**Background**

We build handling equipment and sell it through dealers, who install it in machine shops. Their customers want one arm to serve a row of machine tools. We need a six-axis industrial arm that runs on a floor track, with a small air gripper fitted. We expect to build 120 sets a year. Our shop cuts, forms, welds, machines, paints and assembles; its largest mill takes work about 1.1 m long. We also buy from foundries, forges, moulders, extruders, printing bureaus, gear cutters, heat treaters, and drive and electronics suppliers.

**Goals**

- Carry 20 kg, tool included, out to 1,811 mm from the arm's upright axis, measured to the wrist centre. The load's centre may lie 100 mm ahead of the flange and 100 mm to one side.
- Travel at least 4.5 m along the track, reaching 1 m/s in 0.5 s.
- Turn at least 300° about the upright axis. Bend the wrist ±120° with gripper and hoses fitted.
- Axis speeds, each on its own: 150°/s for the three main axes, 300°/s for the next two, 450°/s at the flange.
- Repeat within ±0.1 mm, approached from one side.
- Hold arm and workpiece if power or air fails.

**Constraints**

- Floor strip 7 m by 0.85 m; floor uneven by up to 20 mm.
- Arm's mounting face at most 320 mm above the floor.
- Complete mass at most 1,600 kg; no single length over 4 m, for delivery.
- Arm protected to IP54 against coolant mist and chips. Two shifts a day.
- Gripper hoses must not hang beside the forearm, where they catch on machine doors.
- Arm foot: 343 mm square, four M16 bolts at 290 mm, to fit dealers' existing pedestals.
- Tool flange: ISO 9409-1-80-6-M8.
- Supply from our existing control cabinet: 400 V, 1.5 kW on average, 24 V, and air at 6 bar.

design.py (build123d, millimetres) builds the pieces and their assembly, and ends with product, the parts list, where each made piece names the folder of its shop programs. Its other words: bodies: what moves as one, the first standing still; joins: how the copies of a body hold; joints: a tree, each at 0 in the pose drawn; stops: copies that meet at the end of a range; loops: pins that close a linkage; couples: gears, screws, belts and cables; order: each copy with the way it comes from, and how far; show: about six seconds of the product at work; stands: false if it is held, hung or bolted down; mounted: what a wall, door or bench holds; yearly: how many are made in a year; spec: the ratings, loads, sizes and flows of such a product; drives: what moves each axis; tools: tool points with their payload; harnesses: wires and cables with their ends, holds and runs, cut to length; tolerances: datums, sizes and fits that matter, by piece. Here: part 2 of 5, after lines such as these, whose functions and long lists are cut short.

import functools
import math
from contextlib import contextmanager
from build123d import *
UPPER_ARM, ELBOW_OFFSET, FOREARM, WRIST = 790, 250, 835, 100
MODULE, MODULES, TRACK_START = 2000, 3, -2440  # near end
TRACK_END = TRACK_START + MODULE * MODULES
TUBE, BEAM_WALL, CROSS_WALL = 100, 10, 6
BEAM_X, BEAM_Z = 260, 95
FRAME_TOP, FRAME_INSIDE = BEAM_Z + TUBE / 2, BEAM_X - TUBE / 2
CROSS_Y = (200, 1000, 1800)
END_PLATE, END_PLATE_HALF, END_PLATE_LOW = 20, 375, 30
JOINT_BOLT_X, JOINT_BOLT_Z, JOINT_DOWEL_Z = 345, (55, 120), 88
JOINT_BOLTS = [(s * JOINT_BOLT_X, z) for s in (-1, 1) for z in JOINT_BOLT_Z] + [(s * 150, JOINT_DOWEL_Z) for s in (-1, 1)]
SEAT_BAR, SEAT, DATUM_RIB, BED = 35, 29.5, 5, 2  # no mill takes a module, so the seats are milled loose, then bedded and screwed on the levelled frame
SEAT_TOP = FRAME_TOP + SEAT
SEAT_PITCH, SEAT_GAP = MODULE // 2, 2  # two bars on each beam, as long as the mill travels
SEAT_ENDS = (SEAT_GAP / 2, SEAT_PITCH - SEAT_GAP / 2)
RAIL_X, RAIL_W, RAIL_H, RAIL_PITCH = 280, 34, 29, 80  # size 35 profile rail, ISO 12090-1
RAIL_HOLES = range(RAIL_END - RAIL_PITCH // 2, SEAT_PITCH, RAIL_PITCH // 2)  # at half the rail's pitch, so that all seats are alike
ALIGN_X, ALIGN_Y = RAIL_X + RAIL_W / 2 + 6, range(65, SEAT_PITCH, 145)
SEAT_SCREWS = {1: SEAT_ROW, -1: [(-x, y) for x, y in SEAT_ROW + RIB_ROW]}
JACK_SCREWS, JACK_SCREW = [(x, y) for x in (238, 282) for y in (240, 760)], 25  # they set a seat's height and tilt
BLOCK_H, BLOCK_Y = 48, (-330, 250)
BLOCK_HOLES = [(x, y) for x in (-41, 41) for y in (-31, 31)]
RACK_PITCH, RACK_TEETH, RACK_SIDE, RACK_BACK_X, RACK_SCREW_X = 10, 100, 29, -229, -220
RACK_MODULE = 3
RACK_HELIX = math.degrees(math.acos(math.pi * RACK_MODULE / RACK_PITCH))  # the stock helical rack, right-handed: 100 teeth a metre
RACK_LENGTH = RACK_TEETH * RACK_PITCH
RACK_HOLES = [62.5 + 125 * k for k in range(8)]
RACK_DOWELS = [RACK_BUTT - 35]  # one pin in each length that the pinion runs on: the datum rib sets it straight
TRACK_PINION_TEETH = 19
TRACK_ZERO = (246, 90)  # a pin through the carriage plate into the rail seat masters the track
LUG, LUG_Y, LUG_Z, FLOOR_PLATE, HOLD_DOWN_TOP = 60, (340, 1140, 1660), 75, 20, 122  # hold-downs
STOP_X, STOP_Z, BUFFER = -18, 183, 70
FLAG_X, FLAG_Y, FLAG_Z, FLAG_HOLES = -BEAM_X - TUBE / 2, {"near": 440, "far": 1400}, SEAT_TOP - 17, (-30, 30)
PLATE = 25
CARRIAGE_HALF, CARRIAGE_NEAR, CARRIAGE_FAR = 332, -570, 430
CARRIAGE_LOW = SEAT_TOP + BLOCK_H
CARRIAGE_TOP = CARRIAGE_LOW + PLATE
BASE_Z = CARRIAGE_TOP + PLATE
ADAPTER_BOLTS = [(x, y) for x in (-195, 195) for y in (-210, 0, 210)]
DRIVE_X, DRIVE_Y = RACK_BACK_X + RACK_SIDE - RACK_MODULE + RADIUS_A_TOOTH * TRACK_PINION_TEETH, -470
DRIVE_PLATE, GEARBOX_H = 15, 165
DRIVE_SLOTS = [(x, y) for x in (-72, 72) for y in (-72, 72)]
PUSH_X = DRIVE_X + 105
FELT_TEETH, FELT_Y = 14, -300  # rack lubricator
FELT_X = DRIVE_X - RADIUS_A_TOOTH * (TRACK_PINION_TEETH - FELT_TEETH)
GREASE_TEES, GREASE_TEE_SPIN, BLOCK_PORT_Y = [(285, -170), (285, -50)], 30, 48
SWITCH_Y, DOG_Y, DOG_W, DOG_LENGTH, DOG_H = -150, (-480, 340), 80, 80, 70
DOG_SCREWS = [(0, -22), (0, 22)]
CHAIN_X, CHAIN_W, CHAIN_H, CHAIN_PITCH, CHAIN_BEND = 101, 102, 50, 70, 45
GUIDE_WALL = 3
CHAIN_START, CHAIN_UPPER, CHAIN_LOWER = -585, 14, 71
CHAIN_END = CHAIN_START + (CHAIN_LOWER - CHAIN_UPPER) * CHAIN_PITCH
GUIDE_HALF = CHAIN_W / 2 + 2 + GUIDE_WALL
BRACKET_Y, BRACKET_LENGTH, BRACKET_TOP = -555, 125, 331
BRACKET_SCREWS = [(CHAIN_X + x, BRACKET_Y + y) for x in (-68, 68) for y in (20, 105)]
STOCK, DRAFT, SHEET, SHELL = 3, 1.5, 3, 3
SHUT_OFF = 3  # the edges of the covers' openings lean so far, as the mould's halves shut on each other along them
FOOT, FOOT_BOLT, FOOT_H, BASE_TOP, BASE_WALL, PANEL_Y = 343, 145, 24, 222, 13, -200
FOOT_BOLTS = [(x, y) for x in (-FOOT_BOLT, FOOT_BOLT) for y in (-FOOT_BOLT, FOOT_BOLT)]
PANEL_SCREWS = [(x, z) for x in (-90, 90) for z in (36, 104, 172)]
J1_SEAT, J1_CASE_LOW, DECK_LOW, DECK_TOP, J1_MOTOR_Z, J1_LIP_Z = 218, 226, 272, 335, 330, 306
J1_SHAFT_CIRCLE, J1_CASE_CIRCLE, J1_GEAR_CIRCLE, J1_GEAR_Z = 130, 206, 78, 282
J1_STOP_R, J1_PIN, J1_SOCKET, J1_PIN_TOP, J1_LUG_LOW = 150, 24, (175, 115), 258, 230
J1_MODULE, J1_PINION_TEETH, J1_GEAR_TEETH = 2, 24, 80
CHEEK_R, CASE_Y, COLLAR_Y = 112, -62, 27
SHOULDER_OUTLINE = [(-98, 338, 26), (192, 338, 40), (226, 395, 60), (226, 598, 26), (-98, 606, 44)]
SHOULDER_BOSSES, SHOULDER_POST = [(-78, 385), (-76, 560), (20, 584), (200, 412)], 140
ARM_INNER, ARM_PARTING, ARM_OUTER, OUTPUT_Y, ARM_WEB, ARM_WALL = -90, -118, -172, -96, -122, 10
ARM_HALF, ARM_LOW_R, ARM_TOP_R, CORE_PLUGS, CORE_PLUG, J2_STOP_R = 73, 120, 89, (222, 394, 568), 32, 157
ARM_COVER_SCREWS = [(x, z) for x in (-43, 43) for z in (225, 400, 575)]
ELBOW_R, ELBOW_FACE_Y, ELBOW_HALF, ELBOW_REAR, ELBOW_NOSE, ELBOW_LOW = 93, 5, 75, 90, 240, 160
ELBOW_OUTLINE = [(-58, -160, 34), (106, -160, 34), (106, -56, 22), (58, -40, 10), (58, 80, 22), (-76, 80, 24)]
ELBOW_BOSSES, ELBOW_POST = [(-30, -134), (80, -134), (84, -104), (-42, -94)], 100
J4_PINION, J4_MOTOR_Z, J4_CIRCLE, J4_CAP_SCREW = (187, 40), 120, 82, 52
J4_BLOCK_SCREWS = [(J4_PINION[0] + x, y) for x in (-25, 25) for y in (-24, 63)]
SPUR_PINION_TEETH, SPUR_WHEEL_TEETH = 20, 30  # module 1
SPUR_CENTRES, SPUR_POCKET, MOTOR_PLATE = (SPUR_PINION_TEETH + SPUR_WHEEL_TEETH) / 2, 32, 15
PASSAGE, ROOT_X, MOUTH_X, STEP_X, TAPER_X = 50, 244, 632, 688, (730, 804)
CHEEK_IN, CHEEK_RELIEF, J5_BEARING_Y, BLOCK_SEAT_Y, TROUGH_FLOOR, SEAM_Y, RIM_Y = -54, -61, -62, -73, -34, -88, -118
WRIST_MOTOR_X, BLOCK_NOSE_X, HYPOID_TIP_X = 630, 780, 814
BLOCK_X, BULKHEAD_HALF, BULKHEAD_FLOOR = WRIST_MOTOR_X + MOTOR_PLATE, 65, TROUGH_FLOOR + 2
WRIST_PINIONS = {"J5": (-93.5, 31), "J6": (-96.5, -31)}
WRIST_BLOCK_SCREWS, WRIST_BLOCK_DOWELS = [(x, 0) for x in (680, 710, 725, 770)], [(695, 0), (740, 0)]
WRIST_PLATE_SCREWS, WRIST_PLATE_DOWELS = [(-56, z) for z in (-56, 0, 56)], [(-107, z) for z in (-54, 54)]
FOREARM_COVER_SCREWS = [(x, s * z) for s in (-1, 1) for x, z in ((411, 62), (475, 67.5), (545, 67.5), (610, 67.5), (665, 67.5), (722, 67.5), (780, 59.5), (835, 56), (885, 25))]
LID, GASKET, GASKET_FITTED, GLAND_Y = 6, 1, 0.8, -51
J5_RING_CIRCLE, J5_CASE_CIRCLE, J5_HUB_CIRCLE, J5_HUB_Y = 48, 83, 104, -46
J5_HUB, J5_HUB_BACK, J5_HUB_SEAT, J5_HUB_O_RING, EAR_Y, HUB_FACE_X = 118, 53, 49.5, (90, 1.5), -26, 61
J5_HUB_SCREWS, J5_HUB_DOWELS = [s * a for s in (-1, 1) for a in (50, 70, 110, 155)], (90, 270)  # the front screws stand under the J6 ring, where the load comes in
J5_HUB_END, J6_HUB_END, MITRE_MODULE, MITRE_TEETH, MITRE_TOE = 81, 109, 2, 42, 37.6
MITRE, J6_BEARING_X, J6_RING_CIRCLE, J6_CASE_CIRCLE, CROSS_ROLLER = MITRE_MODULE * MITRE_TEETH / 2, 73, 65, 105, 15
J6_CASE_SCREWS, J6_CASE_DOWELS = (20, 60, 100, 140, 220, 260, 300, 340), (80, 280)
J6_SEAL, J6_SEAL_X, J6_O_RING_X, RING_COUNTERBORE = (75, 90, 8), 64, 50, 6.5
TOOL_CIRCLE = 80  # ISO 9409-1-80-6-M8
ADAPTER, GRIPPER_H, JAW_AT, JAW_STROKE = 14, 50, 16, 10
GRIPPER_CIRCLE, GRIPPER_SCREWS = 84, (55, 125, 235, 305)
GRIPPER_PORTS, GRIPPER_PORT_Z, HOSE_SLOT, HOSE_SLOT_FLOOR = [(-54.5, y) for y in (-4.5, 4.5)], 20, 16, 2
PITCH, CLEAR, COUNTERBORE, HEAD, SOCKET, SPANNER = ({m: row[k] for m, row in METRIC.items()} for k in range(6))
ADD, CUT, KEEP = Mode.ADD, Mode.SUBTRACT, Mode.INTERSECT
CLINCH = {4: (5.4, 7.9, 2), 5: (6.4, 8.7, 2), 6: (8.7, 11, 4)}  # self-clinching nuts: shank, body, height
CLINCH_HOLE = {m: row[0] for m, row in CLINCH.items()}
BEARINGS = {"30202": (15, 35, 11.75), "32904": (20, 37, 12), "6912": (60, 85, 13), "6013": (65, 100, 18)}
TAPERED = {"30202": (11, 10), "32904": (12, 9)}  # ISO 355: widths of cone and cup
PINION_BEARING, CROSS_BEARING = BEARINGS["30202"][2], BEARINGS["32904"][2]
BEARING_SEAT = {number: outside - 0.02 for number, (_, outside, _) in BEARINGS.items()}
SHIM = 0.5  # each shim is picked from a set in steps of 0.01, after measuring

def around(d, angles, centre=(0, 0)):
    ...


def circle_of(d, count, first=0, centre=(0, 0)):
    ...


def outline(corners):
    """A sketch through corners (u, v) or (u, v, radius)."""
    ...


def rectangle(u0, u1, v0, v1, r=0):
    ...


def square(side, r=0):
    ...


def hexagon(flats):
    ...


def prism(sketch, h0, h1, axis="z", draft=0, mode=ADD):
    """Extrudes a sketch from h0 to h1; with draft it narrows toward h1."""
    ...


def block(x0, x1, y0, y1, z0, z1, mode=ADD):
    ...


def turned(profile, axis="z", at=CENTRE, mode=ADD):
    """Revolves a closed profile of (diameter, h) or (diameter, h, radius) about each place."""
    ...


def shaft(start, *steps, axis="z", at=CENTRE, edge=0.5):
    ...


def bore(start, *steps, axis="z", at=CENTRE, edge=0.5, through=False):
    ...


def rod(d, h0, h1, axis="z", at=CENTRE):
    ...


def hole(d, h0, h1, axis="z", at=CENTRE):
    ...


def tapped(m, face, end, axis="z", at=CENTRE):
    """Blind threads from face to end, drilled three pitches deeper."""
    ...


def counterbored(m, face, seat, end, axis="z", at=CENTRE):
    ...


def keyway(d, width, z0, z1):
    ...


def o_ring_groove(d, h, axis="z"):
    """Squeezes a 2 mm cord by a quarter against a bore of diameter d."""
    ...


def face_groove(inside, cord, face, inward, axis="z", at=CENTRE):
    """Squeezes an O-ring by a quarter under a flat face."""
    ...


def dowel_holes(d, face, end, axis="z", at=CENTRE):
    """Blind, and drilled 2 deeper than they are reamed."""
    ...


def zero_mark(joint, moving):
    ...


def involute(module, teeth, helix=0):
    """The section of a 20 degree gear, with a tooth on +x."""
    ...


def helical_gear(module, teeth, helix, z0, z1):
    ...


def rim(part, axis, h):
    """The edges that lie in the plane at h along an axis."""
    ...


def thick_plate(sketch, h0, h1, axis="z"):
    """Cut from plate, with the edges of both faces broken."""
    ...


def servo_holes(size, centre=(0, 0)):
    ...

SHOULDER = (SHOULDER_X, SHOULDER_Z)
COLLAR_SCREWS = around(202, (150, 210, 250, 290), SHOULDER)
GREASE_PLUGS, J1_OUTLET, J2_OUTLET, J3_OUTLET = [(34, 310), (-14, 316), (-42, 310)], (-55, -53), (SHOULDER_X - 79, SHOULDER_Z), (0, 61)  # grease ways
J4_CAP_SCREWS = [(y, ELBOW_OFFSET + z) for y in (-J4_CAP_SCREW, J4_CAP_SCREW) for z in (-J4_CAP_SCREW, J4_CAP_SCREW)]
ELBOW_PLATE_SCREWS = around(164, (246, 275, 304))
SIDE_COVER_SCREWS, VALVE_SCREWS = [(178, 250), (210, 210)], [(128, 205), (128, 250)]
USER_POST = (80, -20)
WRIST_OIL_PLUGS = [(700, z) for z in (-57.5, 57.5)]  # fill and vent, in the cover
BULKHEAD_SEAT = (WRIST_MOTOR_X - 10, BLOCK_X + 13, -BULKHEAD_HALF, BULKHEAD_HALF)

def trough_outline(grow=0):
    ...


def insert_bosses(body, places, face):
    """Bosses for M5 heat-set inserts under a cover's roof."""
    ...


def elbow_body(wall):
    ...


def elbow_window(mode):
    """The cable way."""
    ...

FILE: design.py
def make_elbow_cover():
    with BuildPart() as part:
        add(elbow_body(0))
        add(elbow_body(SHELL), mode=CUT)
        insert_bosses(elbow_body, ELBOW_BOSSES, ELBOW_FACE_Y + SHEET + ELBOW_POST)
        elbow_window(CUT)
    return part.part


def screw_wells(face, mouth, axis, places, wall=0):
    """The wells that a cover's screws sit in, or with a wall the bosses round them."""
    seat, top = face + SHELL - wall, mouth - wall / 2
    turned([(0, seat), (10 + 1.6 * wall, seat), (10.8 + 1.6 * wall, top), (0, top)], axis, places, CUT)


def blended_wells(face, mouth, axis, places, wall=0):
    """Such wells or bosses, run into the roof with half a wall's radius inside and one wall more outside."""
    seat, roof, r = face + SHELL - wall, mouth - wall, 1.5 * SHELL - wall
    turned([(0, seat), (10 + 1.6 * wall, seat, 0.6), (10.8 + 1.6 * wall, roof, r), (24, roof), (24, roof + 1), (0, roof + 1)], axis, places, CUT)


J4_COVER_X, J4_COVER_Y, J4_COVER_Z = (148, 236), (-63, 99), (-37, 154)
J4_STAY_X, J4_STAY_SCREWS, J4_STAY_NUTS = 222, [(y, 142) for y in (-8, 48)], [(y, -12) for y in (-8, 48)]
J4_COVER_SCREWS = J4_STAY_SCREWS + J4_STAY_NUTS


def j4_cover_body(wall):
    (rear, front), (y0, y1), (low, top) = J4_COVER_X, J4_COVER_Y, J4_COVER_Z
    with BuildPart(mode=Mode.PRIVATE) as body:
        prism(rectangle(y0 + wall, y1 - wall, low + wall, top + 20, 9 - wall), rear, front - wall, "x", 1)
        fillet(rim(body, "x", front - wall), 6 - wall)
        blended_wells(J4_STAY_X + SHEET, front, "x", J4_COVER_SCREWS, wall)
    return body.part


def j4_cover_opening(mode):
    """The side toward the housing; its edge rises to the front."""
    (y0, y1), (_, top) = J4_COVER_Y, J4_COVER_Z
    prism(rectangle(y0 - 12, y1 + 12, top, top + 30), *J4_COVER_X, "x", SHUT_OFF, mode)


def conduit_window(mode):
    """The way for the conduit."""
    prism(outline([(140, 86), (158, 90, 6), (158, 124, 6), (140, 128)]), -70, -55, "y", mode=mode)


def make_j4_motor_cover(drilled=True):
    """Open toward the housing and the elbow; it slides on from the front."""
    with BuildPart() as part:
        add(j4_cover_body(0))
        add(j4_cover_body(SHELL), mode=CUT)
        j4_cover_opening(CUT)
        prism(outline([(148, 95.2), (234, 94.4), (234, 95), (148, 97)]), PANEL_COVER_POST[1] - 6, PANEL_COVER_POST[1] + 6)  # pad for the lower post
        hole(CLEAR[5], J4_STAY_X, 230, "x", J4_COVER_SCREWS)
        if drilled:
            hole(CLEAR[5], 90, 100, "y", [J4_COVER_POST, PANEL_COVER_POST])
        conduit_window(CUT)
    return part.part


def side_cover_body():
    with BuildPart(mode=Mode.PRIVATE) as body:
        prism(rectangle(164, 254, 196, 264, 7), ELBOW_HALF, 100, "y", DRAFT)
        fillet(rim(body, "y", 100), 4.5)
        screw_wells(ELBOW_HALF, 100, "y", SIDE_COVER_SCREWS)
    return body.part


def make_side_cover():
    with BuildPart(mode=Mode.PRIVATE) as room:
        prism(rectangle(164 + SHELL, 254 - SHELL, 196 + SHELL, 264 - SHELL, 7 - SHELL), ELBOW_HALF, 100 - SHELL, "y", DRAFT)
        fillet(rim(room, "y", 100 - SHELL), 4.5 - SHELL)
        screw_wells(ELBOW_HALF, 100, "y", SIDE_COVER_SCREWS, SHELL)
    with BuildPart() as part:
        add(side_cover_body())
        add(room.part, mode=CUT)
        hole(CLEAR[5], ELBOW_HALF, 90, "y", SIDE_COVER_SCREWS)
    return part.part


# ================================================================ the arm's sheet pieces
PANEL_OUT = PANEL_Y - SHEET
POWER_SOCKET, SIGNAL_SOCKET, AIR_INLET, BATTERY_BOX, BOARD_AT = (55, 128), (14, 150), (14, 108), (-42, 78), (-40, 148)
POWER_SOCKET_SCREWS = [(POWER_SOCKET[0] + x, POWER_SOCKET[1] + z) for x in (-16, 16) for z in (-41.5, 41.5)]  # size 10 B housing
BATTERY_BOX_SCREWS = [(BATTERY_BOX[0] + x, BATTERY_BOX[1] + z) for x in (-32, 32) for z in (-35, 35)]
BOARD_W, BOARD_H, BOARD_HOLES = 70, 50, [(x, y) for x in (-31, 31) for y in (-21, 21)]
BOARD_POSTS = [(BOARD_AT[0] + x, BOARD_AT[1] + z) for x, z in BOARD_HOLES]
HARNESS_BRACKET_SCREWS, HARNESS_BRACKET_TOP, BASE_CLAMP = [(10, 70), (34, 70)], 50, (18, -75)
PANEL_EARTH, SPARE_WAY = (64, 52), (-41, 150)
BACK_PLATE_WAY, TURRET_CLAMP = (104, 376), (18, 356)
GUARD_X, GUARD_Z, GUARD_LEG, GUARD_CORNER, GUARD_SCREWS = (-94, -58), (352, 500), 45, 36, [(-70, 420), (-70, 480)]
USER_PANEL_Y, USER_PANEL_SCREWS = ELBOW_HALF, [(176, 147), (198, 147)]
USER_SOCKET, USER_AIR, USER_PLATE, PANEL_COVER_POST = (122, 84), (86, 30), (124, 8), (162, -4)
USER_PLATE_SCREWS = [(USER_PLATE[0], USER_PLATE[1] + z) for z in (-31, 31)]


def spare_way(grow=0):
    return rectangle(-22 - grow, 22 + grow, -11 - grow, 11 + grow, 10.9 + grow)


def make_connector_panel():
    with BuildPart() as part:
        prism(rectangle(-99, 99, 26, 186, 6), PANEL_OUT, PANEL_Y, "y")
        for (x, z), w, h in ((POWER_SOCKET, 35, 65), (BATTERY_BOX, 61, 61)):
            prism(rectangle(x - w / 2, x + w / 2, z - h / 2, z + h / 2, 8), PANEL_OUT, PANEL_Y, "y", mode=CUT)
        for d, places in ((CLEAR[6], PANEL_SCREWS), (CLINCH_HOLE[4], POWER_SOCKET_SCREWS + BATTERY_BOX_SCREWS), (20.3, [SIGNAL_SOCKET]), (14.3, [AIR_INLET]), (3, BOARD_POSTS), (CLEAR[5], HARNESS_BRACKET_SCREWS)):
            hole(d, PANEL_OUT, PANEL_Y, "y", places)
        hole(CLINCH_HOLE[6], PANEL_OUT, PANEL_Y, "y", [PANEL_EARTH])
        prism(Pos(*SPARE_WAY) * spare_way(), PANEL_OUT, PANEL_Y, "y", mode=CUT)
    return part.part


def make_harness_bracket():
    """Holds the harness under the J1 cable tube."""
    top, t = HARNESS_BRACKET_TOP, SHEET
    with BuildPart() as part:
        prism(outline([(PANEL_Y, 80), (PANEL_Y, top - t, 2 * t), (-62, top - t), (-62, top), (PANEL_Y + t, top, t), (PANEL_Y + t, 80)]), 0, 44, "x")
        hole(CLINCH_HOLE[5], PANEL_Y, PANEL_Y + t, "y", HARNESS_BRACKET_SCREWS)
        hole(CLINCH_HOLE[6], top - t, top, at=[BASE_CLAMP])
    return part.part


def back_plate(corners, y, centre, window, screws, bosses, outlet, lid=0):
    with BuildPart(mode=Mode.PRIVATE) as plate:
        prism(outline(corners), y, y + SHEET, "y")
        if lid:
            rod(lid, y, y + SHEET, "y", [centre])
        prism(Pos(*centre) * square(window, 6), y, y + SHEET, "y", mode=CUT)
        hole(CLEAR[6], y, y + SHEET, "y", screws)
        hole(CLEAR[5], y, y + SHEET, "y", bosses)
        prism(rectangle(outlet[0] - 9, centre[0] + 9, centre[1] - 9, outlet[1] + 9, 8), y, y + SHEET, "y", mode=CUT)  # way to the grease outlet
    return plate.part


def make_shoulder_plate():
    """Closes the shoulder cover from behind."""
    with BuildPart() as part:
        add(back_plate(SHOULDER_OUTLINE, COLLAR_Y, SHOULDER, 133, COLLAR_SCREWS, SHOULDER_BOSSES, J2_OUTLET, 196))
        hole(46, COLLAR_Y, COLLAR_Y + SHEET, "y", [BACK_PLATE_WAY])
        hole(CLINCH_HOLE[6], COLLAR_Y, COLLAR_Y + SHEET, "y", [TURRET_CLAMP])
        hole(CLINCH_HOLE[5], COLLAR_Y, COLLAR_Y + SHEET, "y", GUARD_SCREWS)
    return part.part


def make_harness_guard():
    """Behind the shoulder cover, beside the harness where it leaves the turret."""
    (x0, x1), (z0, z1), t, tip = GUARD_X, GUARD_Z, SHEET, COLLAR_Y - GUARD_LEG
    with BuildPart() as part:
        prism(outline([(x1, COLLAR_Y), (x0, COLLAR_Y, 2 * t), (x0, tip), (x0 + t, tip), (x0 + t, COLLAR_Y - t, t), (x1, COLLAR_Y - t)]), z0, z1)
        prism(outline([(tip, z1 - GUARD_CORNER), (tip + GUARD_CORNER, z1), (tip, z1)]), x0, x1, "x", mode=CUT)
        hole(CLEAR[5], COLLAR_Y - t, COLLAR_Y, "y", GUARD_SCREWS)
        hole(COUNTERBORE[6], COLLAR_Y - t, COLLAR_Y, "y", SHOULDER_BOSSES[:1])
    return part.part


def make_elbow_plate():
    """Closes the elbow cover from behind."""
    with BuildPart() as part:
        add(back_plate(ELBOW_OUTLINE, ELBOW_FACE_Y, (0, 0), 103, ELBOW_PLATE_SCREWS, ELBOW_BOSSES, J3_OUTLET))
    return part.part


def make_user_panel():
    y0, y1 = USER_PANEL_Y, USER_PANEL_Y + SHEET
    with BuildPart() as part:
        prism(outline([(63, -34, 6), (145, -34, 6), (145, 138, 6), (210, 138, 4), (210, 155, 4), (90, 155, 10), (63, 110, 10)]), y0, y1, "y")
        prism(Pos(*PANEL_COVER_POST) * rectangle(-30, 9, -9, 9, 4), y0, y1, "y")
        for d, places in ((CLINCH_HOLE[5], [PANEL_COVER_POST]), (CLEAR[5], [*USER_PANEL_SCREWS, USER_POST]), (16.3, [USER_SOCKET]), (14.3, [USER_AIR]), (CLINCH_HOLE[4], USER_PLATE_SCREWS), (26, [USER_PLATE])):
            hole(d, y0, y1, "y", places)
    return part.part


def hat(half, brim, low, high, t):
    """A top-hat section of sheet, standing on low."""
    up = math.copysign(t, high - low)
    side = [(half - t, high - up, t), (half - t, low, 2 * t), (brim, low), (brim, low + up), (half, low + up, t), (half, high, 2 * t)]
    return outline(side + [(-c[0], *c[1:]) for c in side[::-1]])


ARM_COVER = dict(half=28, brim=53, low=ARM_OUTER, high=ARM_OUTER - 28, t=2)
ARM_COVER_Z = (175, 625)


def make_arm_cable_cover():
    """On the outer face of the upper arm."""
    with BuildPart() as part:
        prism(hat(**ARM_COVER), *ARM_COVER_Z)
        hole(7.5, ARM_OUTER, ARM_OUTER - ARM_COVER["t"], "y", ARM_COVER_SCREWS)
    return part.part


def forearm_lid(rear=401, less=0):
    wide, narrow = 72.5 - less, 61 - less
    side = [(rear, wide, 10), (TAPER_X[0], wide, 60), (TAPER_X[1], narrow, 60), (FOREARM + narrow, narrow, narrow - 1)]
    return outline(side + [(x, -z, r) for x, z, r in side[::-1]])


def make_forearm_cover():
    with BuildPart() as part:
        prism(forearm_lid(), RIM_Y - LID, RIM_Y, "y")
        hole(CLEAR[4], RIM_Y - LID, RIM_Y, "y", FOREARM_COVER_SCREWS)
        hole(8, RIM_Y - LID, RIM_Y, "y", WRIST_OIL_PLUGS)
    return part.part


def make_forearm_gasket():
    """Under the forearm cover."""
    with BuildPart() as part:
        prism(forearm_lid(), RIM_Y - GASKET, RIM_Y, "y")
        prism(trough_outline(), RIM_Y - GASKET, RIM_Y, "y", mode=CUT)
        block(BULKHEAD_SEAT[0], BULKHEAD_SEAT[1], RIM_Y - GASKET, RIM_Y, -70, 70)
        hole(4.2, RIM_Y - GASKET, RIM_Y, "y", FOREARM_COVER_SCREWS)
    return part.part


def make_j4_cover_stay():
    """Carries the long J4 motor cover from the gear block."""
    with BuildPart() as part:
        prism(rectangle(-25, 65, -26, 152, 8), J4_STAY_X, J4_STAY_X + SHEET, "x")
        hole(CLEAR[5], J4_STAY_X, J4_STAY_X + SHEET, "x", J4_STAY_SCREWS)
        hole(CLINCH_HOLE[5], J4_STAY_X, J4_STAY_X + SHEET, "x", J4_STAY_NUTS)
    return part.part


# ================================================================ the arm's gears, shafts and gear blocks
TUBE_TOP, TUBE_LAND, TUBE_FLANGE = 322, 58, 75.8
TUBE_RELIEF = (57.4, J1_SEAT + 3)  # run-out for the grinding wheel


def make_cable_tube():
    """J1's lip seal runs on its land, which is hardened there and ground."""
    with BuildPart() as part:
        shaft(J1_SEAT - 4, (TUBE_FLANGE, J1_SEAT), TUBE_RELIEF, (TUBE_LAND, TUBE_TOP))
        bore(J1_SEAT - 4, (48, TUBE_TOP), edge=1.5, through=True)
    return part.part


def make_j1_buffer():
    """It bears the motor's peak torque. A runaway at full speed bends it 35 mm, and it is then drawn by its thread and replaced."""
    with BuildPart() as part:
        shaft(J1_SOCKET[1], (J1_PIN + 0.03, J1_PIN_TOP), edge=1)
        tapped(10, J1_PIN_TOP, J1_PIN_TOP - 15)
    return part.part


def make_j1_centre_gear():
    with BuildPart() as part:
        prism(involute(J1_MODULE, J1_GEAR_TEETH), 0, 20)
        bore(20, (104, 10), (66, 0), through=True)
        hole(CLEAR[5], 0, 10, at=circle_of(J1_GEAR_CIRCLE, 6))
    return part.part


def keyed_gear(module, teeth, width, d, key_width, boss=0, boss_d=0, helix=0):
    with BuildPart(mode=Mode.PRIVATE) as gear:
        if helix:
            helical_gear(module, teeth, helix, 0, width)
        else:
            prism(involute(module, teeth), 0, width)
        if boss:
            rod(boss_d, width, width + boss)
        bore(0, (d, width + boss), edge=0.4, through=True)
        keyway(d, key_width, 0, width + boss)
    return gear.part


GEARS = {"track_pinion": (RACK_MODULE, TRACK_PINION_TEETH, 29, 25, 8, 0, 0, -RACK_HELIX), "j1_pinion": (J1_MODULE, J1_PINION_TEETH, 22, 24, 8, 19, 38),
         "spur_pinion": (1, SPUR_PINION_TEETH, 11, 9, 3, 13, 15), "spur_wheel": (1, SPUR_WHEEL_TEETH, 11, 9, 3, 3, 20)}


def make_track_pinion():
    return keyed_gear(*GEARS["track_pinion"])


def make_j1_pinion():
    return keyed_gear(*GEARS["j1_pinion"])


def make_spur_pinion():
    return keyed_gear(*GEARS["spur_pinion"])


def make_spur_wheel():
    """Its boss carries the lock nut's force on to the rear cone of the pinion's bearings."""
    return keyed_gear(*GEARS["spur_wheel"])


J4_KEY, J4_THREAD, J4_HUB, SLEEVE_SEAL_X = (138, 174), (74, 88), (136, 176 - SHIM), 118
J4_RELIEF, J4_BEARING_X, J4_SPACER, J4_ABUTMENT, SLEEVE_NOSE = 4, 99, 12, 66, 5
SLEEVE_BORE, SLEEVE_LAND, SLEEVE_LENGTH = 60.2, 70, J4_HUB[0] - SHIM - 112
J4_GEAR_BORE, J4_GEAR_SEAT = 60.1, 60.07  # the ring gear passes over the rear bearing's seat and slides onto its own


def make_j4_spindle():
    with BuildPart() as part:
        shaft(J4_THREAD[0], (60, J4_THREAD[1]), (57, J4_THREAD[1] + J4_RELIEF), (60.01, 114), (J4_GEAR_SEAT, 176), (64.6, 204), (65.01, 224), (72, 227), (100, ROOT_X), (61.97, ROOT_X + 5))
        turned([(0, 112), (60.01, 112), (J4_GEAR_SEAT, 114), (0, 114)])
        turned([(0, 202), (64.6, 202), (65.01, 204), (0, 204)])
        bore(J4_THREAD[0], (PASSAGE, ROOT_X + 5), edge=1, through=True)
        counterbored(8, 224, 235.5, ROOT_X, at=circle_of(J4_CIRCLE, 8, 22.5))
        turned([(57.2, SLEEVE_SEAL_X - 1.5), (62, SLEEVE_SEAL_X - 1.5), (62, SLEEVE_SEAL_X + 1.5), (57.2, SLEEVE_SEAL_X + 1.5)], mode=CUT)
        for s in (-1, 1):  # two low keys, as the wall is 5 thick
            prism(rectangle(-4, 4, *J4_KEY, 3.99), s * 27, s * 32, "x", mode=CUT)
    return part.part


def sleeve(inside, outside, length):
    """Carries a nut's or screw's force between two inner rings, so that it doesn't pass through the balls or rollers."""
    with BuildPart(mode=Mode.PRIVATE) as ring:
        shaft(0, (outside, length), edge=0.3)
        bore(0, (inside, length), edge=0.3, through=True)
    return ring.part


def make_j4_sleeve():
    """The rear lip seal runs on its hardened and ground land. Its nose leads the lip on, and meets only the bearing's inner ring."""
    with BuildPart() as part:
        add(sleeve(SLEEVE_BORE, SLEEVE_LAND, SLEEVE_LENGTH))
        turned([(J4_ABUTMENT, 0), (72, 0), (72, SLEEVE_NOSE), (SLEEVE_LAND, SLEEVE_NOSE)], mode=CUT)
    return part.part


def make_j4_nut_spacer():
    """Keeps the lock nut off the bearing's outer ring, and out of its bore, where a spanner can reach it."""
    return sleeve(SLEEVE_BORE, J4_ABUTMENT, J4_SPACER)


def pinion_sleeve(nose):
    return sleeve(15.2, 20, nose - SPUR_POCKET - 2 * TAPERED["30202"][0] - SHIM)


def make_j4_pinion_sleeve():
    return pinion_sleeve(J4_NOSE - J4_MOTOR_Z)


def make_wrist_pinion_sleeve():
    return pinion_sleeve(BLOCK_NOSE_X - WRIST_MOTOR_X)


def make_cross_shaft_sleeve():
    return sleeve(20.2, 25, J5_HUB_END + J5_HUB_Y - CROSS_BEARING - SHIM)


def make_j4_rear_cap():
    with BuildPart() as part:
        prism(square(136, 22), ELBOW_REAR - 8, ELBOW_REAR)
        turned([(0, ELBOW_REAR), (129.96, ELBOW_REAR), (129.96, 101), (128.96, 101.5), (100, 101.5), (100, 126), (0, 126)])
        o_ring_groove(130, CAP_SEAL_X)
        bore(ELBOW_REAR - 8, (104, 90), (BEARING_SEAT["6912"], 112), (78, 118))
        bore(126, (85, 118))
        hole(CLEAR[6], ELBOW_REAR - 8, ELBOW_REAR, at=[(y, z - ELBOW_OFFSET) for y, z in J4_CAP_SCREWS])
        tapped(6, ELBOW_REAR - 8, ELBOW_REAR + 2, at=CAP_CLAMPS)
    return part.part


CAP_CLAMPS, CAP_SEAL_X = [(-8, -59), (59, -8)], ELBOW_REAR + 7


def gear_stage(axis, face, nose, pinion, motor):
    """Spur gear room and the two bearing seats of a hypoid pinion; face is the motor's."""
    floor, seat = face + SPUR_POCKET, BEARING_SEAT["30202"]
    hole(26, face, floor, axis, [motor])
    hole(36, face, floor, axis, [pinion])
    for mouth, way in ((floor, 1), (nose, -1)):
        bore(mouth, (seat, mouth + way * PINION_BEARING), axis=axis, at=[pinion], edge=0.3)
        hole(30, mouth, mouth + way * (PINION_BEARING + 2), axis, [pinion])
    hole(22, floor, nose, axis, [pinion])


def motor_seat(axis, face, pinion, motor):
    """Pilot, O-ring groove and blind threads for a motor; on the far side, room for the pinion's nut."""
    bore(face, (50, face + 3.5), (26, face + MOTOR_PLATE), axis=axis, at=[motor], edge=0.3)
    face_groove(*MOTOR_O_RING, face, 1, axis, [motor])
    tapped(4, face, face + 10.5, axis, servo_holes("small", motor))
    hole(19, face + MOTOR_PLATE, face + 6, axis, [pinion])


J4_MOTOR, J4_NOSE, J4_NOSE_D, J4_BLOCK_Z = (J4_PINION[0], J4_PINION[1] - SPUR_CENTRES), 191, 44, J4_MOTOR_Z + MOTOR_PLATE
J4_SPUR_ROOM, J4_PLATE_DOWELS = (J4_PINION[0], J4_PINION[1] - 10), [(J4_PINION[0], y) for y in (-24, 69)]
MOTOR_O_RING, SPUR_O_RING = (53, 1.5), (59, 2)
ELBOW_CLAMP, J4_COVER_POST = (158, -44), (200, J4_MOTOR_Z + MOTOR_PLATE / 2)


def j4_block_outline():
    return rectangle(152, J4_STAY_X, -56, USER_PANEL_Y, 5)


def make_j4_gear_block():
    with BuildPart() as part:
        prism(j4_block_outline(), J4_BLOCK_Z, ELBOW_LOW)
        shaft(ELBOW_LOW - 1, (J4_NOSE_D - 0.03, J4_NOSE), at=[J4_PINION])
        gear_stage("z", J4_MOTOR_Z, J4_NOSE, J4_PINION, J4_MOTOR)
        hole(CLEAR[6], J4_BLOCK_Z, ELBOW_LOW, at=J4_BLOCK_SCREWS)
        dowel_holes(4, J4_BLOCK_Z, J4_BLOCK_Z + 10, at=J4_PLATE_DOWELS)
        tapped(5, J4_STAY_X, J4_STAY_X - 12, "x", J4_STAY_SCREWS)
        tapped(5, USER_PANEL_Y, USER_PANEL_Y - 9, "y", USER_PANEL_SCREWS)
    return part.part


def make_j4_motor_plate():
    """The floor of J4's oil bath."""
    with BuildPart() as part:
        prism(j4_block_outline(), J4_MOTOR_Z, J4_BLOCK_Z)
        motor_seat("z", J4_MOTOR_Z, J4_PINION, J4_MOTOR)
        face_groove(*SPUR_O_RING, J4_BLOCK_Z, -1, at=[J4_SPUR_ROOM])
        counterbored(6, J4_MOTOR_Z, J4_MOTOR_Z + 7, J4_BLOCK_Z, at=J4_BLOCK_SCREWS)
        hole(4.02, J4_MOTOR_Z, J4_BLOCK_Z, at=J4_PLATE_DOWELS)
        hole(6, J4_MOTOR_Z, J4_BLOCK_Z, at=[ELBOW_CLAMP])
        tapped(5, USER_PANEL_Y, USER_PANEL_Y - 9, "y", [J4_COVER_POST])
    return part.part

def make_wrist_gear_block():
    step = WRIST_MOTOR_X + SPUR_POCKET
    side = [(BLOCK_X, 62), (step + 1, 62), (step + 30, 52, 20), (BLOCK_NOSE_X, 52, 2)]
    with BuildPart() as part:
        prism(outline(side + [(x, -z, *r) for x, z, *r in side[::-1]]), RIM_Y + 1, TROUGH_FLOOR - 1.5, "y")
        block(step, 790, BLOCK_SEAT_Y, -30, -70, 70, CUT)
        for y, z in WRIST_PINIONS.values():
            gear_stage("x", WRIST_MOTOR_X, BLOCK_NOSE_X, (y, z), (y + SPUR_CENTRES, z))
        hole(CLEAR[5], BLOCK_X, step, "x", WRIST_PLATE_SCREWS)
        dowel_holes(4, BLOCK_X, BLOCK_X + 10, "x", WRIST_PLATE_DOWELS)
        counterbored(6, RIM_Y + 1, BLOCK_SEAT_Y - 19, BLOCK_SEAT_Y, "y", WRIST_BLOCK_SCREWS)
        hole(6.02, RIM_Y, BLOCK_SEAT_Y, "y", WRIST_BLOCK_DOWELS)
    return part.part


BULKHEAD_SEAL, BULKHEAD_REBATE = 3, 2.6


def bulkhead_outline(inside, r=0):
    return rectangle(RIM_Y + inside, BULKHEAD_FLOOR - inside, inside - BULKHEAD_HALF, BULKHEAD_HALF - inside, r)


def make_wrist_motor_plate():
    """The wall between the wrist's oil bath and the dry room of its motors."""
    with BuildPart() as part:
        prism(bulkhead_outline(0.5, 1), WRIST_MOTOR_X, BLOCK_X - BULKHEAD_REBATE, "x")
        prism(bulkhead_outline(5.5, 3), WRIST_MOTOR_X, BLOCK_X, "x")
        for y, z in WRIST_PINIONS.values():
            motor_seat("x", WRIST_MOTOR_X, (y, z), (y + SPUR_CENTRES, z))
        tapped(5, BLOCK_X, BLOCK_X - 9.2, "x", WRIST_PLATE_SCREWS)
        dowel_holes(4.02, BLOCK_X, BLOCK_X - 8, "x", WRIST_PLATE_DOWELS)
    return part.part


def make_bulkhead_seal():
    """Nipped between motor plate and gear block; its edge is pressed 0.5 by the trough and the cover."""
    with BuildPart() as part:
        prism(bulkhead_outline(-0.5), BLOCK_X - BULKHEAD_SEAL, BLOCK_X, "x")
        prism(bulkhead_outline(5.5, 3), WRIST_MOTOR_X, BLOCK_X, "x", mode=CUT)
    return part.part


def make_j5_hub():
    """Turned along z, which is the distance from the wrist centre."""
    with BuildPart() as part:
        shaft(-J5_HUB_Y, (J5_HUB, J5_HUB_BACK), (60, -J5_BEARING_Y), (34.98, J5_HUB_END))
        bore(-J5_HUB_Y, (BEARING_SEAT["32904"], CROSS_BEARING - J5_HUB_Y), (31, J5_HUB_END), edge=0.3, through=True)
        face_groove(*J5_HUB_O_RING, -J5_HUB_Y, 1)
        counterbored(6, J5_HUB_BACK, J5_HUB_SEAT, -J5_HUB_Y, at=around(J5_HUB_CIRCLE, J5_HUB_SCREWS))
        hole(4.02, -J5_HUB_Y, J5_HUB_BACK, at=around(J5_HUB_CIRCLE, J5_HUB_DOWELS))
        hole(5, -J5_HUB_Y, -J5_BEARING_Y, at=circle_of(J5_RING_CIRCLE, 8))
    return part.part


def gear_shim(inside, outside, holes):
    """Under a gear, where it sets the backlash."""
    with BuildPart(mode=Mode.PRIVATE) as shim:
        rod(outside, 0, SHIM)
        hole(inside, 0, SHIM)
        hole(CLEAR[5], 0, SHIM, at=holes)
    return shim.part


def make_j4_gear_shim():
    """Between ring gear and shoulder, where it sets the backlash; its notches pass the keys."""
    with BuildPart() as part:
        rod(76, 0, SHIM)
        hole(60.2, 0, SHIM)
        prism(rectangle(-32.5, 32.5, -4.3, 4.3), 0, SHIM, mode=CUT)
    return part.part


def make_j5_gear_shim():
    return gear_shim(35.3, 62, circle_of(J5_RING_CIRCLE, 8))


def make_mitre_gear_shim():
    return gear_shim(55.3, J6_SEAL[0], circle_of(J6_RING_CIRCLE, 6, 15))


def make_tool_flange():
    """Its face is ISO 9409-1-80-6-M8, round the 50 mm passage."""
    back = J6_BEARING_X + CROSS_ROLLER
    with BuildPart() as part:
        shaft(29, (54.98, back), (78, back + 1), (100, WRIST))
        turned([(53, 29), (57, 29), (57, 34)], mode=CUT)  # leads into the O-ring and the lip seal
        bore(29, (PASSAGE, WRIST), edge=0.8, through=True)
        counterbored(5, WRIST, WRIST - 6, back, at=circle_of(J6_RING_CIRCLE, 6, 15))
        bore(WRIST, (8, back), at=circle_of(TOOL_CIRCLE, 6, 30), edge=0)
        hole(8, WRIST, back, at=around(TOOL_CIRCLE, [0]))
        zero_mark("J6", True)
    return part.part


def make_tool_adapter():
    with BuildPart() as part:
        shaft(-4, (PASSAGE - 0.03, 0), (118, ADAPTER))
        bore(ADAPTER, (60, ADAPTER - 3), (42, -4), through=True)
        counterbored(8, ADAPTER, ADAPTER - 8.5, 0, at=circle_of(TOOL_CIRCLE, 6, 30))
        block(-70, 0, -HOSE_SLOT / 2, HOSE_SLOT / 2, HOSE_SLOT_FLOOR, ADAPTER, CUT)  # the hoses come out here, and are plugged in beside the gripper
        hole(8.02, 0, ADAPTER, at=around(TOOL_CIRCLE, [0]))
        hole(6, 0, ADAPTER, at=around(GRIPPER_CIRCLE, GRIPPER_SCREWS))
    return part.part


FINGER_SCREWS, FINGER, FINGER_PAD = [(-7, 12), (7, 12)], 13, 2


def make_finger():
    with BuildPart() as part:
        prism(outline([(-15, 3, 2), (15, 3, 2), (15, 26, 10), (-6, 78, 3), (-30, 68, 3), (-15, 26, 12)]), -FINGER / 2, FINGER / 2, "y")
        hole(5, -FINGER / 2, FINGER / 2, "y", FINGER_SCREWS)
    return part.part


def make_finger_pad():
    """Bonded to the finger's gripping face."""
    with BuildPart() as part:
        prism(outline([(13, 28, 2), (-6.5, 77, 3), (-29, 67.5, 3), (-15, 28, 2)]), -FINGER_PAD / 2, FINGER_PAD / 2, "y")
    return part.part


# ================================================================ track
def square_tube(wall, h0, h1, axis):
    prism(square(TUBE, 2 * wall), h0, h1, axis)
    prism(square(TUBE - 2 * wall, wall), h0, h1, axis, mode=CUT)


def over_beam(side, places):
    """Places of a seat, on both seats of a beam and from the beam's middle."""
    return [(x - side * BEAM_X, start + y) for start in range(0, MODULE, SEAT_PITCH) for x, y in places]


def jack_screws(side):
    return [(side * x, y) for x, y in JACK_SCREWS]


def make_beam(side):
    with BuildPart() as part:
        square_tube(BEAM_WALL, END_PLATE, MODULE - END_PLATE, "y")
        hole(8, TUBE / 2, TUBE / 2 - BEAM_WALL, at=over_beam(side, SEAT_SCREWS[side]))
        hole(16, -TUBE / 2, BEAM_WALL - TUBE / 2, at=[(0, y) for y in CROSS_Y])
    return part.part


TAB_SCREW_X = GUIDE_HALF + 15


def make_cross_member():
    with BuildPart() as part:
        square_tube(CROSS_WALL, -FRAME_INSIDE, FRAME_INSIDE, "x")
        hole(6, TUBE / 2, TUBE / 2 - CROSS_WALL, at=[(CHAIN_X + s * TAB_SCREW_X, 0) for s in (-1, 1)])
    return part.part


def make_end_plate():
    """The face at y = 0 meets the next module's plate. The two are bolted together when they are welded on, and reamed together afterwards."""
    with BuildPart() as part:
        thick_plate(rectangle(-END_PLATE_HALF, END_PLATE_HALF, END_PLATE_LOW, FRAME_TOP, 4), 0, END_PLATE, "y")
        hole(CLEAR[16], 0, END_PLATE, "y", JOINT_BOLTS)
        hole(22, 0, END_PLATE, "y", [(s * BEAM_X, BEAM_Z) for s in (-1, 1)])  # vents of the beams
        hole(12, 0, END_PLATE, "y", [(s * JOINT_BOLT_X, JOINT_DOWEL_Z) for s in (-1, 1)])
    return part.part


def make_seat_bed(side):
    """Poured between a beam and its aligned seats. It takes up the errors of tube, weld and module joint"""
    flat = TUBE / 2 - 2 * BEAM_WALL
    with BuildPart() as part:
        block(-flat, flat, SEAT_ENDS[0], MODULE - SEAT_ENDS[0], 0, BED)
        hole(CLEAR[8], 0, BED, at=over_beam(side, SEAT_SCREWS[side] + jack_screws(side)))
    return part.part


SEAT_SCREW_Z = FRAME_TOP + 20


def rail_seat(side):
    """Eccentric screws press the rail against one flank of the datum rib; the rack lies against the other."""
    block(side * BEAM_X - TUBE / 2, side * BEAM_X + TUBE / 2, *SEAT_ENDS, FRAME_TOP + BED, SEAT_TOP)
    block(side * (RAIL_X - RAIL_W / 2), -side * RACK_BACK_X, *SEAT_ENDS, SEAT_TOP, SEAT_TOP + DATUM_RIB)
    tapped(8, SEAT_TOP, SEAT_TOP - 16, at=[(side * RAIL_X, y) for y in RAIL_HOLES])
    tapped(6, SEAT_TOP, SEAT_TOP - 12, at=[(side * ALIGN_X, y) for y in ALIGN_Y])
    counterbored(8, SEAT_TOP + DATUM_RIB, SEAT_SCREW_Z, FRAME_TOP, at=SEAT_SCREWS[side])
    hole(8, SEAT_TOP + DATUM_RIB, FRAME_TOP, at=jack_screws(side))


def along_racks(x, places, length=MODULE * MODULES):
    return [(x, start + y) for start in range(0, length, RACK_LENGTH) for y in places]


def make_rack_seat():
    with BuildPart() as part:
        rail_seat(-1)
        tapped(8, SEAT_TOP, SEAT_TOP - 16, at=along_racks(RACK_SCREW_X, RACK_HOLES, SEAT_PITCH))
        hole(8, SEAT_TOP, FRAME_TOP, at=along_racks(RACK_SCREW_X, RACK_DOWELS, SEAT_PITCH))
        tapped(6, FLAG_X, FLAG_X + 14, "x", [(y % SEAT_PITCH + dy, FLAG_Z) for y in FLAG_Y.values() for dy in FLAG_HOLES])
    return part.part


def make_rail_seat():
    with BuildPart() as part:
        rail_seat(1)
        dowel_holes(8, SEAT_TOP + DATUM_RIB, SEAT_TOP - 7, at=[(TRACK_ZERO[0], (TRACK_ZERO[1] - TRACK_START) % SEAT_PITCH)])
    return part.part


def make_foot_lug():
    """On the inner side of a beam."""
    with BuildPart() as part:
        prism(outline([(0, -LUG / 2), (LUG, -LUG / 2, 20), (LUG, LUG / 2, 20), (0, LUG / 2)]), -10, 10)
        hole(24, -10, 10, at=[(LUG / 2, 0)])
    return part.part


FLOOR_ANCHORS = [(0, -60), (0, 60)]


def make_floor_plate():
    """Two resin anchors fix it to the floor, with the hold-down stud midway between them. It lies along the beam, so that drill and socket reach both from above."""
    with BuildPart() as part:
        prism(rectangle(-35, 35, -90, 90, 10), 0, FLOOR_PLATE)
        hole(16, 0, FLOOR_PLATE)
        hole(18, 0, FLOOR_PLATE, at=FLOOR_ANCHORS)
    return part.part


def make_stop_plate():
    """Carries a buffer; the chain and its cables pass over its low side."""
    top = STOP_Z + BUFFER / 2
    with BuildPart() as part:
        thick_plate(outline([(-190, 50, 4), (190, 50, 4), (190, 140, 4), (40, 140, 10), (40, top, 4), (-190, top, 4)]), -END_PLATE / 2, END_PLATE / 2, "y")
        hole(CLEAR[16], -END_PLATE, END_PLATE, "y", JOINT_BOLTS[4:])
        hole(12, -END_PLATE, END_PLATE, "y", [(STOP_X, STOP_Z)])
    return part.part


def make_stop_dog():
    """Hangs under the carriage and meets a buffer."""
    with BuildPart() as part:
        block(-DOG_W / 2, DOG_W / 2, -DOG_LENGTH / 2, DOG_LENGTH / 2, 0, DOG_H)
        counterbored(12, DOG_H, 50, 0, at=DOG_SCREWS)
    return part.part


GUIDE_W, GUIDE_H = 30, 20
FLAG_W, FLAG_H, FLAG_WALL, FLAG_LENGTH = 60, 30, 5, 120


def angle_section(w, h, wall):
    return outline([(0, 0), (w, 0), (w, wall), (wall, wall), (wall, h), (0, h)])


def make_chain_guide():
    with BuildPart() as part:
        prism(angle_section(GUIDE_W, GUIDE_H, GUIDE_WALL), -MODULE / 2 + 1, MODULE / 2 - 1, "y")
    return part.part


def make_guide_tab():
    with BuildPart() as part:
        prism(outline([(0, -30), (0, 30), (-30, 30, 5), (-30, -30, 5)]), 0, SHEET)
        hole(7.5, 0, SHEET, at=[(GUIDE_HALF - TAB_SCREW_X, 0)])
    return part.part


def make_switch_flag():
    """Passes 10 mm under the overtravel switch, and trips it ahead of the buffers."""
    with BuildPart() as part:
        prism(angle_section(FLAG_W, FLAG_H, FLAG_WALL), -FLAG_LENGTH / 2, FLAG_LENGTH / 2, "y")
        hole(CLEAR[6], 0, FLAG_WALL, "x", [(y, SEAT_TOP - FLAG_Z) for y in FLAG_HOLES])
    return part.part


CHAIN_END_SCREWS = [(x, 55) for x in (-19, 19)]
FRAME_EARTH, CARRIAGE_EARTH = (CHAIN_X - 18, TRACK_END - END_PLATE - 9), (150, -230)
ANCHOR_CLAMP, BRACKET_CLAMP = (CHAIN_X + 19, CHAIN_END + 105), (CHAIN_X + 19, BRACKET_Y + 75)


def make_chain_anchor():
    """Carries the fixed end of the cable chain."""
    with BuildPart() as part:
        block(CHAIN_X - 26, CHAIN_X + 26, TRACK_END - CROSS_Y[0] + TUBE / 2, TRACK_END - END_PLATE, FRAME_TOP - 20, FRAME_TOP)
        hole(6, FRAME_TOP - 20, FRAME_TOP, at=[(CHAIN_X + x, CHAIN_END + y) for x, y in CHAIN_END_SCREWS] + [ANCHOR_CLAMP, FRAME_EARTH])
    return part.part


# ================================================================ carriage
BLOCKS = [(s * RAIL_X, y) for s in (-1, 1) for y in BLOCK_Y]
BLOCK_SCREWS = [(x + dx, y + dy) for x, y in BLOCKS for dx, dy in BLOCK_HOLES]
DRIVE_SCREWS = [(DRIVE_X + x, DRIVE_Y + y) for x, y in DRIVE_SLOTS]
PUSH_BLOCK_SCREWS = [(PUSH_X, DRIVE_Y + y) for y in (-20, 20)]
CARRIAGE_EDGE_Z = CARRIAGE_LOW + PLATE / 2
SWITCH_SCREWS = [(SWITCH_Y + y, CARRIAGE_EDGE_Z) for y in (-12, 12)]
SWITCH_CLAMPS = [(-255, -215), (-90, -345)]
BLOCK_PORTS = [(x, y + BLOCK_PORT_Y) for x, y in BLOCKS]
GREASE_CLAMPS = [(x, y) for y in (-274, 286) for x in (195, -135)]
BELLOWS_HOLES, SPARE_SWITCH_SCREWS = [(s * x, CARRIAGE_EDGE_Z) for s in (-1, 1) for x in (280, 314)], [(y, CARRIAGE_EDGE_Z) for y in (166, 190)]


def make_carriage_plate():
    with BuildPart() as part:
        thick_plate(rectangle(-CARRIAGE_HALF, CARRIAGE_HALF, CARRIAGE_NEAR, CARRIAGE_FAR, 8), CARRIAGE_LOW, CARRIAGE_TOP)
        hole(80, CARRIAGE_LOW, CARRIAGE_TOP, at=[(DRIVE_X, DRIVE_Y)])
        counterbored(10, CARRIAGE_TOP, CARRIAGE_TOP - 11, CARRIAGE_LOW, at=BLOCK_SCREWS)
        for m, places in ((16, ADAPTER_BOLTS), (10, DRIVE_SCREWS + GREASE_TEES + [(FELT_X, FELT_Y)]), (8, PUSH_BLOCK_SCREWS + BRACKET_SCREWS),
                          (12, [(STOP_X, y + dy) for y in DOG_Y for _, dy in DOG_SCREWS])):
            hole(m, CARRIAGE_LOW, CARRIAGE_TOP, at=places)
        tapped(6, CARRIAGE_TOP, CARRIAGE_TOP - 12, at=SWITCH_CLAMPS + GREASE_CLAMPS)
        bore(CARRIAGE_TOP, (6, CARRIAGE_TOP - 10), (5, CARRIAGE_LOW), at=BLOCK_PORTS, edge=0)  # grease ways to the blocks
        hole(8, CARRIAGE_LOW, CARRIAGE_TOP, at=[TRACK_ZERO])
        tapped(6, CARRIAGE_NEAR, CARRIAGE_NEAR + 12, "y", BELLOWS_HOLES)
        tapped(6, CARRIAGE_HALF, CARRIAGE_HALF - 12, "x", SPARE_SWITCH_SCREWS)
        tapped(5, -CARRIAGE_HALF, 12 - CARRIAGE_HALF, "x", SWITCH_SCREWS)
    return part.part


def make_adapter_plate():
    """Both faces are ground: one seats the arm's foot, the other lies on the carriage plate."""
    with BuildPart() as part:
        thick_plate(rectangle(-235, 235, -250, 250, 25), CARRIAGE_TOP, BASE_Z)
        hole(26, CARRIAGE_TOP, BASE_Z, at=BLOCK_SCREWS)  # notches over two of the block screws
        hole(CLEAR[16], CARRIAGE_TOP, BASE_Z, at=ADAPTER_BOLTS)
        hole(16, CARRIAGE_TOP, BASE_Z, at=FOOT_BOLTS)
        tapped(6, BASE_Z, BASE_Z - 12, at=[CARRIAGE_EARTH])
    return part.part


GEARBOX_SCREWS = circle_of(130, 4, 45)


def make_drive_plate():
    """Its slots and the push screw set the pinion's backlash."""
    with BuildPart() as part:
        prism(square(176, 8), 0, DRIVE_PLATE)
        bore(DRIVE_PLATE, (100, 0))
        counterbored(8, 0, 8.5, DRIVE_PLATE, at=GEARBOX_SCREWS)
        for x, y in DRIVE_SLOTS:
            prism(rectangle(x - 8, x + 8, y - 5.5, y + 5.5, 5.49), 0, DRIVE_PLATE, mode=CUT)
    return part.part


def make_push_block():
    """Behind the drive plate."""
    with BuildPart() as part:
        block(-10, 10, -30, 30, 0, 20)
        hole(CLEAR[8], 0, 20, at=[(0, y - DRIVE_Y) for _, y in PUSH_BLOCK_SCREWS])
        hole(8, -10, 10, "x", [(0, 10)])
    return part.part


CHAIN_BRACKET = dict(half=48, brim=80, low=CARRIAGE_TOP, high=BRACKET_TOP, t=SHEET)


def make_chain_bracket():
    with BuildPart() as part:
        prism(Pos(CHAIN_X, 0) * hat(**CHAIN_BRACKET), BRACKET_Y, BRACKET_Y + BRACKET_LENGTH, "y")
        hole(9.5, CARRIAGE_TOP, CARRIAGE_TOP + SHEET, at=BRACKET_SCREWS)
        hole(CLINCH_HOLE[6], BRACKET_TOP - SHEET, BRACKET_TOP, at=[(CHAIN_X + x, CHAIN_START + y) for x, y in CHAIN_END_SCREWS] + [BRACKET_CLAMP])
    return part.part


# ================================================================ bought: standard parts
def make_cap_screw(m, length):
    with BuildPart() as part:
        shaft(-length, (m, 0), (HEAD[m], m), edge=0)
        prism(hexagon(SOCKET[m]), 0.45 * m, m, mode=CUT)
    return part.part


def make_button_screw(m, length):
    head, flats = {3: (5.7, 2), 4: (7.6, 2.5), 6: (10.5, 4), 8: (14, 5)}[m]
    with BuildPart() as part:
        turned([(0, -length), (m, -length), (m, 0), (head, 0), (head, 0.08 * m), (0.82 * head, 0.35 * m, m / 2), (0.8 * m, 0.55 * m), (0, 0.55 * m)])
        prism(hexagon(flats), 0.2 * m, 0.55 * m, mode=CUT)
    return part.part


def make_set_screw(m, length):
    with BuildPart() as part:
        rod(m, -length, 0)
        prism(hexagon(m / 2), -3, 0, mode=CUT)
    return part.part


def make_clinch_nut(m):
    shank, body, height = CLINCH[m]
    with BuildPart() as part:
        shaft(-0.9, (shank, 0), (body, height), edge=0)
        hole(m, -1, height)
    return part.part


def make_lock_nut(m):
    with BuildPart() as part:
        add(make_nut(m))
        turned([(m, 0.85 * m), (1.52 * m, 0.85 * m), (1.3 * m, 1.15 * m), (m, 1.15 * m)])
    return part.part


def make_hex_bolt(m, length):
    with BuildPart() as part:
        rod(m, -length, 0)
        prism(hexagon(SPANNER[m]), 0, {8: 5.3}[m])
    return part.part


def make_nut(m, height=None):
    with BuildPart() as part:
        prism(hexagon(SPANNER[m]), 0, height or {8: 6.8, 16: 14.8}[m])
        hole(m, 0, m)
    return part.part


def make_ring(inside, outside, width):
    with BuildPart() as part:
        turned([(inside, 0), (outside, 0), (outside, width), (inside, width)])
    return part.part


def make_dowel(d, length):
    with BuildPart() as part:
        shaft(0, (d, length))
    return part.part


def make_bearing(number, ring):
    d, outside, width = BEARINGS[number]
    race = d + 0.32 * (outside - d)
    return make_ring(d, race, width) if ring == "inner" else make_ring(race + 0.1, outside, width)


def make_tapered_bearing(number, ring):
    """From the back of its cone, which is drawn with the rollers."""
    d, outside, width = BEARINGS[number]
    cone, cup = TAPERED[number]
    race = lambda z: (outside - 2 - 0.4 * z, z)
    with BuildPart() as part:
        if ring == "inner":
            turned([(d, 0), (d + 9, 0), (d + 9, 1), *[(size - 0.08, z) for size, z in (race(1), race(cone - 1))], (d + 6, cone - 1), (d + 6, cone), (d, cone)])
        else:
            turned([race(width - cup), (outside, width - cup), (outside, width), race(width)])
    return part.part


def make_lip_seal(d, outside, width):
    with BuildPart() as part:
        turned([(outside + 0.25, 0), (outside + 0.25, width), (d + 2, width), (d, 1.5), (d, 0.5), (d + 3, 0.5), (d + 4, width - 1.5), (outside - 3, width - 1.5), (outside - 3, 0)])
    return part.part


def make_o_ring(inside, cord):
    with BuildPart() as part:
        Torus((inside + cord) / 2, cord / 2)
    return part.part


CROSS_ROLLERS = {"J5": (35, 66, 95, circle_of(J5_RING_CIRCLE, 8), 4, circle_of(J5_CASE_CIRCLE, 12)),
                 "J6": (55, 85, 120, circle_of(J6_RING_CIRCLE, 6, 15), 5, around(J6_CASE_CIRCLE, J6_CASE_SCREWS))}


def make_crossed_roller(joint, ring):
    d, race, outside, inner_holes, m, outer_holes = CROSS_ROLLERS[joint]
    vee = lambda r: [(r, CROSS_ROLLER), (r, 10.5), (r + 6, 7.5), (r, 4.5), (r, 0)]
    with BuildPart() as part:
        if ring == "inner":
            turned([(d, 0), (d, CROSS_ROLLER), *vee(race - 3)])
            hole(CLEAR[5], 0, CROSS_ROLLER, at=inner_holes)
        else:
            turned([(outside - 0.02, 0), (outside - 0.02, CROSS_ROLLER), *vee(race - 2.9)])
            counterbored(m, CROSS_ROLLER, CROSS_ROLLER - RING_COUNTERBORE, 0, at=outer_holes)
            if joint == "J6":
                first, (u, v) = around(J6_CASE_CIRCLE, J6_CASE_DOWELS)
                hole(4.02, 0, CROSS_ROLLER, at=[first])
                prism(Pos(u, v) * rectangle(-2.01, 2.01, -2.6, 2.6, 2), 0, CROSS_ROLLER, mode=CUT)  # a slot toward the first dowel, so that both go in
    return part.part


def make_j4_lock_nut():
    with BuildPart() as part:
        add(make_ring(60, 80, 11))
        with PolarLocations(40, 4):
            Box(6, 7, 30, mode=CUT)
    return part.part


def make_j4_key():
    with BuildPart() as part:
        prism(rectangle(-4, 4, *J4_KEY, 3.99), 27, 32, "x")
    return part.part


def make_eyebolt():
    with BuildPart() as part:
        shaft(-17, (10, 0), (25, 8))
        with Locations((0, 0, 22.5)):
            Torus(17.5, 5, rotation=(90, 0, 0))
    return part.part


def make_screw_plug(m):
    with BuildPart() as part:
        shaft(-8, (m, 0), (m + 5, 3))
        prism(hexagon(m / 2), -2, 3, mode=CUT)
    return part.part


def make_core_plug():
    with BuildPart() as part:
        turned([(0, -16), (CORE_PLUG - 1, -16), (CORE_PLUG + 1, -12), (CORE_PLUG + 1, -11.5), (CORE_PLUG, -11.5), (CORE_PLUG, 0), (38, 0), (36, 2), (14, 2), (12, 1.2), (0, 1.2)])
        hole(CORE_PLUG - 3, -16, 0)
        with PolarLocations(CORE_PLUG / 2, 4):
            Box(8, 6, 16, align=(Align.CENTER, Align.CENTER, Align.MAX), mode=CUT)
    return part.part


def make_buffer(d, height, m, stud, key=0):
    with BuildPart() as part:
        turned([(0, -stud), (m, -stud), (m, 0), (d, 0), (d, height, min(d, height) / 8), (0, height)])
        if key:
            hole(0.6 * d, height - 1, height)
            prism(hexagon(key), height - 9, height, mode=CUT)
    return part.part


def clamp_eye(d):
    """Where the bundle lies in a cable clamp whose screw is at the origin."""
    return 0, d / 2 + 9, d / 2 + 2


def make_cable_clamp(d):
    with BuildPart() as part:
        _, y, z = clamp_eye(d)
        prism(rectangle(-7.5, 7.5, -7.5, y, 3), 0, 3)
        rod(d + 3.8, -7.5, 7.5, "x", [(y, z)])
        hole(d, -8, 8, "x", [(y, z)])
        hole(CLEAR[6], 0, 3)
    return part.part


CONDUIT_BORE, CONDUIT_COLLAR = 17, 80


def make_conduit_collar():
    """Holds the tool lines' conduit in the flange by its ribs, and lets it swivel."""
    with BuildPart() as part:
        shaft(-8, (PASSAGE + 0.5, 8), edge=1)
        bore(-8, (CONDUIT_BORE + 5, 8), edge=2, through=True)
    return part.part
